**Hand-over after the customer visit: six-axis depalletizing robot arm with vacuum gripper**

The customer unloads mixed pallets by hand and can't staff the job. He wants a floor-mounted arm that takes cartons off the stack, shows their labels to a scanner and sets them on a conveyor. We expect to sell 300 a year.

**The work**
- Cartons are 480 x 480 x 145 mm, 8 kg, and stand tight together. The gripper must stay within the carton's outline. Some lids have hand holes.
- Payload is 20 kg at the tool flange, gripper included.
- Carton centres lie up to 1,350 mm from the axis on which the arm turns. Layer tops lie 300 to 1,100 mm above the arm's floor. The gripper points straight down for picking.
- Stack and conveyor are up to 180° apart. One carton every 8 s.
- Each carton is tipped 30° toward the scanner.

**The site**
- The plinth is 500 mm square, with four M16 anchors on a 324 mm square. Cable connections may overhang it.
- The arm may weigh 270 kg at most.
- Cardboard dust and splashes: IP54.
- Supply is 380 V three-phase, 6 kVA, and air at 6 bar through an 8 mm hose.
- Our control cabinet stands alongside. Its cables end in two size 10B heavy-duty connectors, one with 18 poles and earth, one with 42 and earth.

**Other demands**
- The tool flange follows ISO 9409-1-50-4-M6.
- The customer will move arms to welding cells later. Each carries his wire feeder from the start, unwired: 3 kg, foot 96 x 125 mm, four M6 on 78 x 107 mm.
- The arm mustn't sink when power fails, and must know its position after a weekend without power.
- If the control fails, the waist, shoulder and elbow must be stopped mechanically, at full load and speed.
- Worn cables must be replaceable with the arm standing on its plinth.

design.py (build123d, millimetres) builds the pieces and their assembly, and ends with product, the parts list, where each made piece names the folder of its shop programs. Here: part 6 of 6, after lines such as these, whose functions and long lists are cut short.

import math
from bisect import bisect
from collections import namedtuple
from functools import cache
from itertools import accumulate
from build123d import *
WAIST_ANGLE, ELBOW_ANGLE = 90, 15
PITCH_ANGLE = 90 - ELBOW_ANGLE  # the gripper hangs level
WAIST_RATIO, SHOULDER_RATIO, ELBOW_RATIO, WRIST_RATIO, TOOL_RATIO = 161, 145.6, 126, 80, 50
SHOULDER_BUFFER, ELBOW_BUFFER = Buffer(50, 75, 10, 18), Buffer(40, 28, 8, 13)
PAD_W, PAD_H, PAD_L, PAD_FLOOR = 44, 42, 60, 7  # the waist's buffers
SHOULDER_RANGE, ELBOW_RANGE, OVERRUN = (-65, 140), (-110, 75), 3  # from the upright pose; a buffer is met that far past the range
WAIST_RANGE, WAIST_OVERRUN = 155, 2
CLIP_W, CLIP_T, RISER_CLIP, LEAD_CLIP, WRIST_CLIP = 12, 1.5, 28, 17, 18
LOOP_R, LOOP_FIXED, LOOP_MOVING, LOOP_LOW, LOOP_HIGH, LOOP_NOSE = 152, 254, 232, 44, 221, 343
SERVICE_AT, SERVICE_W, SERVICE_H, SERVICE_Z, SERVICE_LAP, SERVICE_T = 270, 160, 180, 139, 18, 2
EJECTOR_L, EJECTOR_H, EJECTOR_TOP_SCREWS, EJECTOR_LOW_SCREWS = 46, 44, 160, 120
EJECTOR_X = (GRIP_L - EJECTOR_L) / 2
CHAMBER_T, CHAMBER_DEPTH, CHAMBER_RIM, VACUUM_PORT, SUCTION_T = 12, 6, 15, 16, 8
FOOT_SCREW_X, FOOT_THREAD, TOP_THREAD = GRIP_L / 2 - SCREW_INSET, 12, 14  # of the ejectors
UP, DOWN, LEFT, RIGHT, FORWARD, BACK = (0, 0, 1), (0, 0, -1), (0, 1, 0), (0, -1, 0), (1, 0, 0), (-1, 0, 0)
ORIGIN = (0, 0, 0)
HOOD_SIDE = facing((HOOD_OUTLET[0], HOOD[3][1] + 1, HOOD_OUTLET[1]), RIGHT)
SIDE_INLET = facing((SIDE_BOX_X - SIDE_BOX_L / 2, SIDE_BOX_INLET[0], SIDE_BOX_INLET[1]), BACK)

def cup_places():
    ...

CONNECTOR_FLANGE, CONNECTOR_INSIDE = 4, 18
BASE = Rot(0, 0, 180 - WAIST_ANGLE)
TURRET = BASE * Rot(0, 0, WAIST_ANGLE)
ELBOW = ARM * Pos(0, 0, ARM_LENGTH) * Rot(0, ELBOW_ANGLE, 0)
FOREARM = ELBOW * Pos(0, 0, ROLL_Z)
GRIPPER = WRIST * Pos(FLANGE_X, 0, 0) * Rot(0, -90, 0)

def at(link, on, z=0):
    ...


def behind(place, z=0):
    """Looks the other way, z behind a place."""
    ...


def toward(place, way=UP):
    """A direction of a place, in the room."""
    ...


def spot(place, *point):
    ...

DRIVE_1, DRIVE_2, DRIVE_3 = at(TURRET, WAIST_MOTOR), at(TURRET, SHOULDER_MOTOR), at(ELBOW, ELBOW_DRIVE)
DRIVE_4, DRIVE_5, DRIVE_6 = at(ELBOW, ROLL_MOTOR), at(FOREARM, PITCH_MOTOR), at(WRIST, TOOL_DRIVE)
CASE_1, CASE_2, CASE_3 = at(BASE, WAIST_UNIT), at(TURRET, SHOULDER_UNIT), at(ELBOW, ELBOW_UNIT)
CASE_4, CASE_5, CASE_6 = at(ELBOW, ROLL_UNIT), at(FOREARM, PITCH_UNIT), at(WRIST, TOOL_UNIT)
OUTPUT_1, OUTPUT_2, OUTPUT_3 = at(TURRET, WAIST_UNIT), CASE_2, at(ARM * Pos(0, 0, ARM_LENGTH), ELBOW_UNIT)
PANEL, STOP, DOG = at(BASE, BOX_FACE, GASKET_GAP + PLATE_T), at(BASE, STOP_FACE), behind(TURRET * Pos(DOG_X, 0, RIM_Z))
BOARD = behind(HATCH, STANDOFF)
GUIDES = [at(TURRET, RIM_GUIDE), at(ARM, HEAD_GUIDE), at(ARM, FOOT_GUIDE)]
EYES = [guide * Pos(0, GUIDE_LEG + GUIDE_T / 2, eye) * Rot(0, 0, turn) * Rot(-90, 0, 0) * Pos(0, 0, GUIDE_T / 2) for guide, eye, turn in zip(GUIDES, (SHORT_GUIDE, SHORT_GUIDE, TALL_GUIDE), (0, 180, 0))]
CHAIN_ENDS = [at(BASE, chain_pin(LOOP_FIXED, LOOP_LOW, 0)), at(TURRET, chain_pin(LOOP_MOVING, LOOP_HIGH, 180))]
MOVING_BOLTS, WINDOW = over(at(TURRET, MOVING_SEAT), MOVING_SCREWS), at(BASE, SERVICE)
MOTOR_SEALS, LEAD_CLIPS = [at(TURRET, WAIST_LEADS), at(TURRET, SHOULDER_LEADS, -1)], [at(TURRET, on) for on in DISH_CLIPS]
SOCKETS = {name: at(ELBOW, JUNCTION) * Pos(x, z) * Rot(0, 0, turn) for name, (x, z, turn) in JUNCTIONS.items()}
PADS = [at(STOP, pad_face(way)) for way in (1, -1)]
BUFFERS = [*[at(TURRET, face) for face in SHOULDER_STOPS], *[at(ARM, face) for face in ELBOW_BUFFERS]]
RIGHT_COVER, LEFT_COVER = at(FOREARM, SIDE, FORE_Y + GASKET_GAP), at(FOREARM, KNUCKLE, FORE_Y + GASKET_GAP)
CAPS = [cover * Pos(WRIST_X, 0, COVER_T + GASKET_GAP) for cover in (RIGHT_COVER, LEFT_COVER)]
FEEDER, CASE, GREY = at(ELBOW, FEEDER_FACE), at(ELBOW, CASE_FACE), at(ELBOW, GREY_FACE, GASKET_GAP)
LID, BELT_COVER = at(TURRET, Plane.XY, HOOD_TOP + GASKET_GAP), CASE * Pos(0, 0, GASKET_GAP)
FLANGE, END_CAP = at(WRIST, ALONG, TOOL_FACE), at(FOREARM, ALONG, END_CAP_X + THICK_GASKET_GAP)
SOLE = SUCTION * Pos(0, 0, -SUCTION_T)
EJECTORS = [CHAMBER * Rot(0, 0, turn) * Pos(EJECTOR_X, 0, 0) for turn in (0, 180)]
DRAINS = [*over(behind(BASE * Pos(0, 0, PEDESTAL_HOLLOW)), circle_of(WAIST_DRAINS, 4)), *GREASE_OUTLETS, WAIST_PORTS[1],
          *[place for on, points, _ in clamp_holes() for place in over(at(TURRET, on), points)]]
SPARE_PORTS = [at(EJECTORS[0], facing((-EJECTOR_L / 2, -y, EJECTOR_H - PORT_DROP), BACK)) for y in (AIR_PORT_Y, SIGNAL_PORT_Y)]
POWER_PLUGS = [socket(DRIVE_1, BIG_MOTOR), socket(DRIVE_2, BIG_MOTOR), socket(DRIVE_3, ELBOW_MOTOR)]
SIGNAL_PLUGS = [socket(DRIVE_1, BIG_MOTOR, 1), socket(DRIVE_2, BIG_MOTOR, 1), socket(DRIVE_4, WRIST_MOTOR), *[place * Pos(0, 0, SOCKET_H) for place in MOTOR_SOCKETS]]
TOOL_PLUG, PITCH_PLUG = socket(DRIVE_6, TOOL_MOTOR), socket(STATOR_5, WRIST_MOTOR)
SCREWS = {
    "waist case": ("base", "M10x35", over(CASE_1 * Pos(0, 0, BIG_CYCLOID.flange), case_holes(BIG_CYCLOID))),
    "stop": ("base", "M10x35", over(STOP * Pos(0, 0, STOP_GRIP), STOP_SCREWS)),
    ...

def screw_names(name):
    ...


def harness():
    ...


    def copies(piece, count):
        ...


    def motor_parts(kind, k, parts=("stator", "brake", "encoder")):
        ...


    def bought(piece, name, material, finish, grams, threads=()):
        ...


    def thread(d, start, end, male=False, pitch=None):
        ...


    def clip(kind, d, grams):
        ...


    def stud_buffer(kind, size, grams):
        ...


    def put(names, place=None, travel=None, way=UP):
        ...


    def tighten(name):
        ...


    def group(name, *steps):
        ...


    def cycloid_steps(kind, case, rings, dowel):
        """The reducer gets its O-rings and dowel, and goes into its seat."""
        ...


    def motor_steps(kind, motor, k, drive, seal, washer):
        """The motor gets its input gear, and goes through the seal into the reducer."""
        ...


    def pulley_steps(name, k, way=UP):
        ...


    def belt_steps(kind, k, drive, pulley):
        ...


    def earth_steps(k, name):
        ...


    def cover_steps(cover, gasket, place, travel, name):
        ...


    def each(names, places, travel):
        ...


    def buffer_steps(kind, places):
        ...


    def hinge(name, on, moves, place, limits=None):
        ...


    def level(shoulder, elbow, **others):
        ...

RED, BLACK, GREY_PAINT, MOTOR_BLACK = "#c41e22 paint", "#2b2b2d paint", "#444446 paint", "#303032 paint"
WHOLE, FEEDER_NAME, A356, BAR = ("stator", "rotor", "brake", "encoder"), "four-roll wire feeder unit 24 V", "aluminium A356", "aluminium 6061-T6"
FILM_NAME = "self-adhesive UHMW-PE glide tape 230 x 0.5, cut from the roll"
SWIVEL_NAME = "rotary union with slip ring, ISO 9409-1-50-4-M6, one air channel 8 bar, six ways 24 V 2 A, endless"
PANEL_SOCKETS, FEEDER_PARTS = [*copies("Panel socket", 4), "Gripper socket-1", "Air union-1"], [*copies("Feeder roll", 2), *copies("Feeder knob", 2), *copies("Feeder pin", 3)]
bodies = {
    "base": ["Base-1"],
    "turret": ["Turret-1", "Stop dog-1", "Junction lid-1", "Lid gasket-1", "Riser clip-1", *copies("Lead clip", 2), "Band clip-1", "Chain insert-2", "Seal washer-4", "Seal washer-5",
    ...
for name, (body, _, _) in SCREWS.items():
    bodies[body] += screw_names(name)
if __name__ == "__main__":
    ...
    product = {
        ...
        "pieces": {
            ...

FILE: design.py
            **bought("Chain insert", "slit strain relief insert for a 48 hole, ten lines", "rubber EPDM", "black rubber", 15),
            **bought("Inner glide film", FILM_NAME, "HDPE", "#141414 plastic", 55), **bought("Outer glide film", FILM_NAME, "HDPE", "#141414 plastic", 74),
            **clip("Riser", RISER_CLIP, 11), **clip("Lead", LEAD_CLIP, 7), **clip("Wrist", WRIST_CLIP, 7),
            **bought("Band clip", "worm drive hose clamp DIN 3017 25-40 x 9", "steel", "zinc steel", 18), **bought("Cable tie", "cable tie 3.6 x 100", "PA6", "#141414 plastic", 0.3),
            **bought("Tube bush", "push-on conduit end bush for a 26 tube", "PA6", "#141414 plastic", 2),
            **bought("Swivel rotor", SWIVEL_NAME, "aluminium", "aluminium", 190), **bought("Swivel stator", SWIVEL_NAME, "aluminium", "#e9dcb4 paint", 210),
            **bought("Tool dowel", "hardened diamond locating pin, straight, 6 x 30, shank m6, relieved end g6 and 6 long", "steel", "steel", 6.1),
            **bought("Blanking plug", "blanking plug for an 8 mm push-in port", "acetal (POM)", "#141414 plastic", 1), **bought("Socket cap", "dust cap for a signal socket", "PA6", "#141414 plastic", 0.4),
            **bought("Lock washer", "serrated lock washer DIN 6798 A 5.3", "steel", "zinc steel", 0.3), **bought("Earth lug", "crimp ring terminal M5, 4 mm2, tinned", "copper", "zinc steel", 1.6),
            **bought("Case entry seal", "slit cable entry seal for a 30 hole, four lines", "rubber EPDM", "black rubber", 6), **bought("Fork entry seal", "slit cable entry seal for a 22 hole, two lines", "rubber EPDM", "black rubber", 4),
            **bought("Grease nipple", "grease nipple DIN 71412 A M6", "steel", "zinc steel", 3, [thread(6, ORIGIN, (0, 0, -6), True)]),
            **bought("Angled nipple", "grease nipple DIN 71412 C M6, 90 degrees", "steel", "zinc steel", 9, [thread(6, ORIGIN, (0, 0, -6), True)]),
            **bought("Grease plug", "socket screw plug M6 with thread sealant", "steel", "zinc steel", 1.3, [thread(6, ORIGIN, (0, 0, -8), True)]),
            **stud_buffer("Shoulder", SHOULDER_BUFFER, 190), **stud_buffer("Elbow", ELBOW_BUFFER, 50),
            **bought("Waist buffer", f"polyurethane stop buffer {PAD_W} x {PAD_H} x {PAD_L} on a steel plate", "TPU", "black rubber", 160),
            **bought("Cable bush", "slit strain relief grommet for a 38 hole, six lines", "rubber EPDM", "#1c2230 rubber", 16), **bought("Hub liner", "rubber sleeve grommet for a 30 hole, 18 long", "rubber EPDM", "black rubber", 3),
            **bought("Power connector", "heavy-duty connector size 10B, bulkhead housing with its seal, 18 poles and earth, 500 V 16 A", "aluminium", MOTOR_BLACK, 210),
            **bought("Signal connector", "heavy-duty connector size 10B, bulkhead housing with its seal, 42 poles and earth, 250 V 10 A", "aluminium", MOTOR_BLACK, 210),
            **bought("Air fitting", "push-in bulkhead air fitting 8 mm, M12x1", "brass", "blackened steel", 28, [thread(12, ORIGIN, (0, 0, -CONNECTOR_INSIDE), True, 1)]),
            **bought("Power plug", "keyed motor plug M23, angled, 12 poles, 630 V 30 A", "zinc", MOTOR_BLACK, 70), **bought("Small plug", "keyed push-pull motor plug M15, angled, 12 poles, 630 V 9 A", "zinc", MOTOR_BLACK, 28),
            **bought("Straight plug", "keyed push-pull motor plug M15, straight, 12 poles, 630 V 9 A", "zinc", MOTOR_BLACK, 22),
            **bought("Short plug", "keyed push-pull motor plug M15, straight, short potted shell, 12 poles, 630 V 9 A", "zinc", MOTOR_BLACK, 17),
            # The feeder belongs to the welding version: it does nothing for cartons, and has no lead
            **bought("Wire feeder", FEEDER_NAME, "aluminium", MOTOR_BLACK, 2900), **bought("Feeder roll", FEEDER_NAME, "steel", "chrome", 55), **bought("Feeder pin", FEEDER_NAME, "steel", "chrome", 2.6),
            **bought("Feeder knob", FEEDER_NAME, "PA6", "#d42222 plastic", 7),
            **bought("Ejector", "vacuum ejector unit 24 V, 6 bar, 160 L/min, with valves and vacuum switch", "PBT-GF30", "#141414 plastic", 520,
                     [thread(5, (x, way * span / 2, z), (x, way * span / 2, z + deep)) for way in (1, -1)
                      for x, span, z, deep in ((FOOT_SCREW_X - EJECTOR_X, EJECTOR_LOW_SCREWS, 0, FOOT_THREAD), (0, EJECTOR_TOP_SCREWS, EJECTOR_H, -TOP_THREAD))]),
            **bought("Suction cup", "bellows suction cup 36 with check valve, M8", "TPU", "#17501c rubber", 12, [thread(8, ORIGIN, (0, 0, SUCTION_T), True)]),
            "Carton": {"bought": "full carton 480 x 480 x 145", "material": "card", "finish": "#d3bb72 paint", "grams": 8000, "prop": True},
            **{f"Screw {size}": {"bought": f"{'ISO10642' if 'countersunk' in size else 'ISO4762'} {size.split()[0]}", "finish": "blackened steel"} for _, size, _ in SCREWS.values()},
        },
        "bodies": bodies,
        "joins": [
            *[[a, b, "press"] for a, b in (
                *[(standoff, "Battery hatch-1") for standoff in copies("Standoff", 4)], ("Earth stud-1", "Connector plate-1"),
                ("Main shaft seal-1", "Turret-1"), ("Main shaft seal-2", "Turret-1"), ("Elbow shaft seal-1", "Elbow housing-1"), ("Roll seal-1", "Elbow housing-1"),
                ("Trunk entry seal-1", "Turret-1"), ("Trunk entry seal-2", "Elbow housing-1"), ("Case entry seal-1", "Elbow housing-1"), ("Lead seal-1", "Elbow housing-1"), ("Fork entry seal-1", "Outlet cap-1"),
                ("Elbow lead seal-1", "Elbow housing-1"), ("Motor lead seal-1", "Turret-1"), ("Motor lead seal-2", "Turret-1"), ("V-ring-1", "Base-1"), ("Hub liner-1", "Forearm-1"), ("Hub liner-1", "Hub ring-1"),
                ("Chain insert-1", "Fixed chain end-1"), ("Chain insert-2", "Moving chain end-1"), ("Tube bush-1", "Cable tube-1"),
                # Of each support bearing the ring that turns under its load is tight, and the other floats
                ("Roll bearing inner ring-1", "Roll shaft-1"), ("Pitch bearing outer ring-1", "Wrist housing-1"),
                # These dowels are m6 in H7, drawn at their nominal size
                ("Main dowel-1", "Waist reducer output-1"), ("Main dowel-2", "Shoulder reducer output-1"), ("Elbow dowel-1", "Elbow reducer output-1"), ("Roll dowel-1", "Roll shaft-1"), ("Tool dowel-1", "Swivel rotor-1"),
                # The feeder comes with its rolls on their axles and its knobs on their spindles
                *[(part, "Wire feeder-1") for part in FEEDER_PARTS],
                # Plugs are locked by their coupling rings or sleeves, the blanking plug by its port's collet and the cap by its thread
                ("Power plug-1", "Main brake-1"), ("Power plug-2", "Main brake-2"), ("Power plug-3", "Elbow brake-1"), ("Small plug-1", "Main encoder-1"), ("Small plug-2", "Main encoder-2"),
                *zip(copies("Small plug", 7)[3:], PANEL_SOCKETS), ("Gripper plug-1", "Gripper socket-1"),
                ("Small plug-3", "Wrist encoder-1"), ("Straight plug-1", "Wrist encoder-2"), ("Short plug-1", "Tool brake-1"), ("Blanking plug-1", "Ejector-1"), ("Socket cap-1", "Ejector-1"))],
            *[[bush, guide, "snap"] for bush, guide in zip(copies("Cable bush", 3), ("Cable guide-1", "Cable guide-2", "Tall guide-1"))],
            *[[band, bush, "clamp"] for band, bush in zip(copies("Band clip", 3), copies("Cable bush", 3))], ["Cable tie-1", "Lead stand-1", "tie"],
            ["Cable tube-1", "Roll shaft-1", "glue"], ["Inner glide film-1", "Base-1", "glue"], ["Outer glide film-1", "Base-1", "glue"]],
        "joints": [
            hinge("waist", "base", "turret", OUTPUT_1, [-WAIST_RANGE - WAIST_ANGLE, WAIST_RANGE - WAIST_ANGLE]),
            hinge("shoulder", "turret", "lower arm", behind(CASE_2), list(SHOULDER_RANGE)),
            hinge("elbow", "lower arm", "elbow", behind(CASE_3), [limit - ELBOW_ANGLE for limit in ELBOW_RANGE]),
            hinge("roll", "elbow", "forearm", CASE_4, [-180, 180]),
            hinge("pitch", "forearm", "wrist", CASE_5, [-115 - PITCH_ANGLE, 115 - PITCH_ANGLE]),
            hinge("tool", "wrist", "tool", CASE_6, [-360, 360]),
            hinge("waist rotor", "turret", "waist rotor", behind(DRIVE_1)), hinge("shoulder rotor", "turret", "shoulder rotor", behind(DRIVE_2)), hinge("elbow rotor", "elbow", "elbow rotor", behind(DRIVE_3)),
            hinge("roll input", "elbow", "roll input", CASE_4), hinge("roll rotor", "elbow", "roll rotor", behind(DRIVE_4)),
            hinge("pitch input", "forearm", "pitch input", CASE_5), hinge("pitch rotor", "forearm", "pitch rotor", behind(DRIVE_5)), hinge("tool rotor", "wrist", "tool rotor", DRIVE_6)],
        "couples": [
            {"follows": "waist rotor", "drive": "waist", "ratio": WAIST_RATIO - 1, "between": ["Waist input gear-1", "Waist reducer output-1"], "unit": True},
            {"follows": "shoulder rotor", "drive": "shoulder", "ratio": SHOULDER_RATIO, "between": ["Shoulder input gear-1", "Shoulder reducer output-1"], "unit": True},
            {"follows": "elbow rotor", "drive": "elbow", "ratio": -ELBOW_RATIO, "between": ["Elbow input gear-1", "Elbow reducer output-1"], "unit": True},
            {"follows": "roll input", "drive": "roll", "ratio": -WRIST_RATIO, "between": ["Roll wave generator-1", "Roll flexspline-1"], "unit": True},
            {"follows": "roll rotor", "drive": "roll input", "between": ["Motor pulley-1", "Roll pulley-1"], "belt": "Roll belt-1"},
            {"follows": "pitch input", "drive": "pitch", "ratio": -WRIST_RATIO, "between": ["Pitch wave generator-1", "Pitch flexspline-1"], "unit": True},
            {"follows": "pitch rotor", "drive": "pitch input", "between": ["Pitch pulley-1", "Dished pulley-1"], "belt": "Pitch belt-1"},
            {"follows": "tool rotor", "drive": "tool", "ratio": -TOOL_RATIO, "between": ["Tool wave generator-1", "Tool flexspline-1"], "unit": True}],
        # Rated: the motor's torque times the ratio, at 85% through a cycloidal and 75% through a strain wave reducer, or the reducer's limit if that is less. Peak: the reducer's limit.
        # At these speeds, which the servo drivers hold as limits, the motors run at 2540 to 3640 rpm, of the 5000 that they may
        "drives": [{"joint": joint, "by": motor_parts(kind, k, WHOLE[:2]), "rated": rated, "peak": peak, "speed": speed, "brake": True} for joint, kind, k, rated, peak, speed in (
            ("waist", "Main", 1, 1225, 3060, 99), ("shoulder", "Main", 2, 1180, 3060, 126), ("elbow", "Elbow", 1, 409, 1029, 121),
            ("roll", "Wrist", 1, 76, 178, 273), ("pitch", "Wrist", 2, 76, 178, 240), ("tool", "Tool", 1, 24, 56, 375))],
        "tools": [{"on": "Tool flange-1", "at": spot(GRIPPER), "payload_kg": 20}],
        # The cabinet, which is left out, holds the six servo drivers, the 24 V supplies, the brake outputs and the stop circuit: its two stop buttons and the fence gate open two contactors
        # ahead of the drivers and drop the brakes, while the gripper's 24 V stays on. Its cables end at the power and the signal connector.
        # A relay for each of the waist, shoulder and elbow motors cuts that motor when its brake current fails.
        # Rails: motor phases from the drivers, 380 V, 6 kVA in all; brakes 24 V, 3.5 A; encoders 5 V, 0.6 A; gripper 24 V, 0.5 A; encoder backup from the battery board, 0.3 mA; air 6 bar.
        # Power connector: the 18 phases and earth. Signal connector: 6 brake pairs, 6 encoders' 5 V and data pairs, and the gripper's 6 cores, 42 in all; cores cross behind them to their own insert.
        # Waist and shoulder motors each have a power lead (4 x 1.5 mm2 for 8 A and 24 A peak, and a brake pair) and an encoder lead (5 V, data and backup pairs).
        # The elbow (0.75 mm2, 9 A peak), roll, pitch (0.5 mm2, 4 A) and tool motors (2 A) each have one screened hybrid lead of 12 cores: phases, earth, brake and the three encoder pairs.
        # The gripper's lead has 24 V, two valve outputs and two vacuum switch inputs; like the air, it passes the swivel and is looped from one ejector to the other.
        # These six lines are in two lengths, which meet at the elbow's junction plate: each motor lead by its own M15 plug, the gripper's by an M12 plug, the air by a bulkhead elbow.
        # The wrist's lengths are torsion cable: the motors' for 180 degrees a metre, the gripper's thin, unscreened one for 360. They are fed back through the roll shaft before their crimped contacts go into the sockets, and drawn out again to change the roll belt.
        # The battery lead (2 cores, from plug J1 of the board) joins the backup pairs behind the connectors.
        # The drivers limit each motor's current and read its thermal protector through its encoder; the cabinet's breaker and fuses guard all rails.
        # Earth: leads from the power connector to the plate's stud and the base's own screw; each motor earths the link that carries it; a strap from the turret earths the lower arm, which carries none.
        "cables": harness(),
        "order": [
            put("Base-1"), put(copies("Grease plug", 4), DRAINS[0], 240), put("V-ring-1", BASE, 30),
            {"put": ["Inner glide film-1", "Outer glide film-1"], "in_place": "wound"}, put("Chain shelf-1", BASE, 100), tighten("shelf"),
            *cycloid_steps("Waist", CASE_1, ("Main case O-ring-1", "Main output O-ring-1"), "Main dowel-1"), put(copies("Way O-ring", 2), TURRET, 20),
            group("turret", put("Turret-1"), put("Stop dog-1", DOG, 30), tighten("dog"), put(copies("Lead clip", 2), DOG, 40), tighten("lead clips")), put("@turret", TURRET, 150), tighten("waist output"),
            # The chain goes in through the service window, with the turret in place
            group("moving end", put("Moving chain end-1"), put("Chain insert-2", CHAIN_ENDS[1], 20, DOWN)),
            {"put": ["@moving end"], "turn": {"at": spot(BASE), "axis": toward(BASE), "angle": SERVICE_AT + 5 - LOOP_MOVING - WAIST_ANGLE}, "path": [[0, 0, -60], toward(BASE, (0, -100, 0))]},
            put(["Seal washer-4", "Seal washer-5"], TURRET, 30), tighten("moving end"),
            group("fixed end", put("Fixed chain end-1"), put("Chain insert-1", CHAIN_ENDS[0], 20)), {"put": ["@fixed end"], "path": [[0, 0, 40], toward(BASE, (0, -100, 0))]}, tighten("fixed end"),
            put(["Angled nipple-1", *copies("Grease plug", len(DRAINS))[6:]], TURRET, 320), put("Motor lead seal-1", TURRET, 60), put("Motor lead seal-2", MOTOR_SEALS[1], 60), *buffer_steps("Shoulder", BUFFERS),
            *motor_steps("Waist", "Main", 1, DRIVE_1, "Main shaft seal-1", 1),
            *cycloid_steps("Shoulder", CASE_2, ("Main case O-ring-2", "Main output O-ring-2"), "Main dowel-2"),
            put("Grease plug-5", DRAINS[4], 200), *motor_steps("Shoulder", "Main", 2, DRIVE_2, "Main shaft seal-2", 2),
            put("Lower arm-1", CASE_2, 200), put("Shoulder ring-1", CASE_2, 140), tighten("shoulder output"), put(copies("Grease nipple", 2), CASE_2, 140), *buffer_steps("Elbow", BUFFERS[2:]),
            *earth_steps(2, "turret earth"), *earth_steps(3, "arm earth"),
            group("elbow", put("Elbow housing-1"), put(["Lead seal-1", "Elbow lead seal-1"], ELBOW, 30, LEFT),
                  *cycloid_steps("Elbow", CASE_3, ("Elbow case O-ring-1", "Elbow output O-ring-1"), "Elbow dowel-1"),
                  put("Grease plug-6", DRAINS[5], 200), *motor_steps("Elbow", "Elbow", 1, DRIVE_3, "Elbow shaft seal-1", 3),
                  group("roll drive", put(["Roll reducer case-1", "Roll flexspline-1", "Roll wave generator-1"]), put("Roll shaft-1", CASE_4, 40), tighten("roll output"), put("Cable tube-1", CASE_4, 120, DOWN), put("Roll dowel-1", CASE_4, 30),
                        *pulley_steps("Roll pulley-1", 3, DOWN)),
                  put("@roll drive", CASE, 260), tighten("roll case"), put(["Roll bearing inner ring-1", "Roll bearing outer ring-1"], CASE_4, 60), put("Roll seal-1", CASE_4, 40), *belt_steps("Roll", 1, DRIVE_4, "Motor pulley-1")),
            put("@elbow", CASE_3, 260, DOWN), put("Elbow ring-1", CASE_3, 100), tighten("elbow output"),
            put("Forearm-1", CASE_4, 40), put("Hub ring-1", CASE_4, 80), tighten("hub"), put("Hub liner-1", CASE_4, 80),
            group("wrist", put("Wrist housing-1"), put(["Pitch bearing inner ring-1", "Pitch bearing outer ring-1"], CASE_5, 40)), put("@wrist", FOREARM, 220, FORWARD),
            group("pitch drive", put(["Pitch reducer case-1", "Pitch flexspline-1", "Pitch wave generator-1"]), *pulley_steps("Dished pulley-1", 4, DOWN)),
            put("@pitch drive", DRIVE_5, 90), tighten("pitch case"), put("Pitch dowel-1", CASE_5, 150), put("Pitch ring-1", CASE_5, 150), tighten("pitch output"), put("Stub axle-1", CASE_5, 80), tighten("stub axle"),
            group("tool motor", put(motor_parts("Tool", 1, WHOLE)), put("Tool wave generator-1", DRIVE_6, 40), put("End washer-1", DRIVE_6, 20), tighten("tool hub")),
            group("tool drive", put(["Tool reducer case-1", "Tool flexspline-1"]), put("@tool motor", DRIVE_6, 50, DOWN), tighten("tool motor")),
            put("@tool drive", CASE_6, 160), tighten("tool case"), put("Tool flange-1", FLANGE, 30), tighten("flange"), *belt_steps("Pitch", 2, DRIVE_5, "Pitch pulley-1"),
            put("Trunk entry seal-1", at(TURRET, HOOD_SIDE), 30), put("Trunk entry seal-2", at(ELBOW, SIDE_INLET), 30),
            put("Riser clip-1", TURRET, 60), tighten("riser clip"),
            group("junction", put("Junction plate-1"), put(PANEL_SOCKETS, GREY, 30), put(copies("Socket nut", len(SOCKETS)), GREY, 20, DOWN)), put("@junction", GREY, 80), tighten("junction plate"),
            *[step for k, name in enumerate(("Cable guide-1", "Cable guide-2", "Tall guide-1"))
              for step in (group(f"guide {k + 1}", put(name), put(f"Cable bush-{k + 1}", EYES[k], 20), put(f"Band clip-{k + 1}", EYES[k], 20, DOWN)), put(f"@guide {k + 1}", GUIDES[k], 140))],
            tighten("rim guide"), tighten("arm guides"),
            *each([*copies("Power plug", 3), *copies("Small plug", 7), "Gripper plug-1", "Short plug-1", "Lead stand-1"], [*POWER_PLUGS, *SIGNAL_PLUGS, GREY, TOOL_PLUG, TOOL_PLUG], 80),
            tighten("lead stand"), put("Cable tie-1", TOOL_PLUG, 40),
            {"put": ["Straight plug-1"], "path": [[9 * v for v in toward(PITCH_PLUG)], [120 * v for v in toward(FOREARM, LEFT)]]},
            put("Wrist clip-1", LEFT_COVER, 80), tighten("wrist clip"), put("Tube bush-1", CASE, 20), put("Case entry seal-1", CASE, 60), *cover_steps("End cap-1", "End gasket-1", END_CAP, 20, "end cap"),
            *cover_steps("Right cover-1", "Side gasket-1", RIGHT_COVER, 40, "right cover"), *cover_steps("Left cover-1", "Side gasket-2", LEFT_COVER, 40, "left cover"),
            *cover_steps("Wrist cap-1", "Cap gasket-1", CAPS[0], 30, "right cap"), *cover_steps("Outlet cap-1", "Cap gasket-2", CAPS[1], 30, "left cap"), put("Fork entry seal-1", CAPS[1], 30),
            *cover_steps("Belt cover-1", "Belt gasket-1", CASE, 80, "belt cover"), *cover_steps("Junction cover-1", "Junction gasket-1", GREY, 40, "grey cover"), *cover_steps("Junction lid-1", "Lid gasket-1", LID, 40, "lid"),
            group("panel", put("Connector plate-1"), put(["Power connector-1", "Signal connector-1"], PANEL, 40), tighten("connectors"), put("Air fitting-1", PANEL, 40), put("Earth stud-1", PANEL, 20), *earth_steps(0, None)),
            *earth_steps(1, "base earth"), *cover_steps("@panel", "Plate gasket-1", PANEL, 80, "panel"),
            group("hatch", put("Battery hatch-1"), put(copies("Standoff", 4), PANEL, 20), put("Battery board-1", BOARD, 30), tighten("board")), *cover_steps("@hatch", "Hatch gasket-1", PANEL, 60, "hatch"),
            put("Service gasket-1", WINDOW, 40), put("Service cover-1", WINDOW, 40), *each(screw_names("service cover"), SCREWS["service cover"][2], 40),
            group("stop", put("Stop block-1"), *buffer_steps("Waist", PADS), *each(screw_names("pads"), PADS, 80)), put("@stop", STOP, 60), tighten("stop"),
            put(["Wire feeder-1", *FEEDER_PARTS], FEEDER, 60), tighten("feeder"),
            group("adapter", put(["Swivel rotor-1", "Swivel stator-1"]), put("Tool dowel-1", GRIPPER, 40), put("Top plate-1", GRIPPER, 30, DOWN)), put("@adapter", GRIPPER, 70, DOWN), tighten("adapter"), tighten("stay"),
            group("suction head", put("Vacuum chamber-1"),
                  *[step for k in (1, 2) for step in (group(f"ejector {k}", put(f"Ejector-{k}"), put(f"Port O-ring-{k}", GRIPPER, 20, DOWN)), put(f"@ejector {k}", GRIPPER, 30))],
                  put(["Blanking plug-1", "Socket cap-1"], SPARE_PORTS[0], 20), put("Chamber O-ring-1", GRIPPER, 20, DOWN), put("Suction plate-1", GRIPPER, 20, DOWN), tighten("suction plate"), tighten("ejector feet"),
                  put(copies("Suction cup", len(cup_places())), GRIPPER, 30, DOWN)),
            put("@suction head", GRIPPER, 60, DOWN), tighten("ejector tops"), put("Carton-1", GRIPPER, 40, DOWN)],
        "show": [{"move": level(-8, -14), "seconds": 0.8}, {"move": level(-8, -14, waist=-160, tool=90), "seconds": 2}, {"move": level(32, 12, waist=-160, tool=90), "seconds": 1},
                 {"move": level(0, -12, waist=-120, roll=35, tool=0), "seconds": 1}, {"move": level(0, 0, waist=0, roll=0, tool=0), "seconds": 1.6}],
        "stands": False, "mounted": ["Base-1"],
        # IP54: the waist has its V-ring, every cover a gasket and every lead a seal, and the threads that stay open are blind
        "spec": {"grams": 236000, "volts": 380, "watts": 6000, "ip": 54, "mates": [["Tool flange-1", "PCD 50"]],
                 "flows": [{"of": "air", "bar": 0.6, "in": spot(SOLE, 0, 0, -2), "out": spot(EJECTORS[0], 0, 0, 10), "bore": 3}]},  # the vacuum, from a cup to an ejector
    }
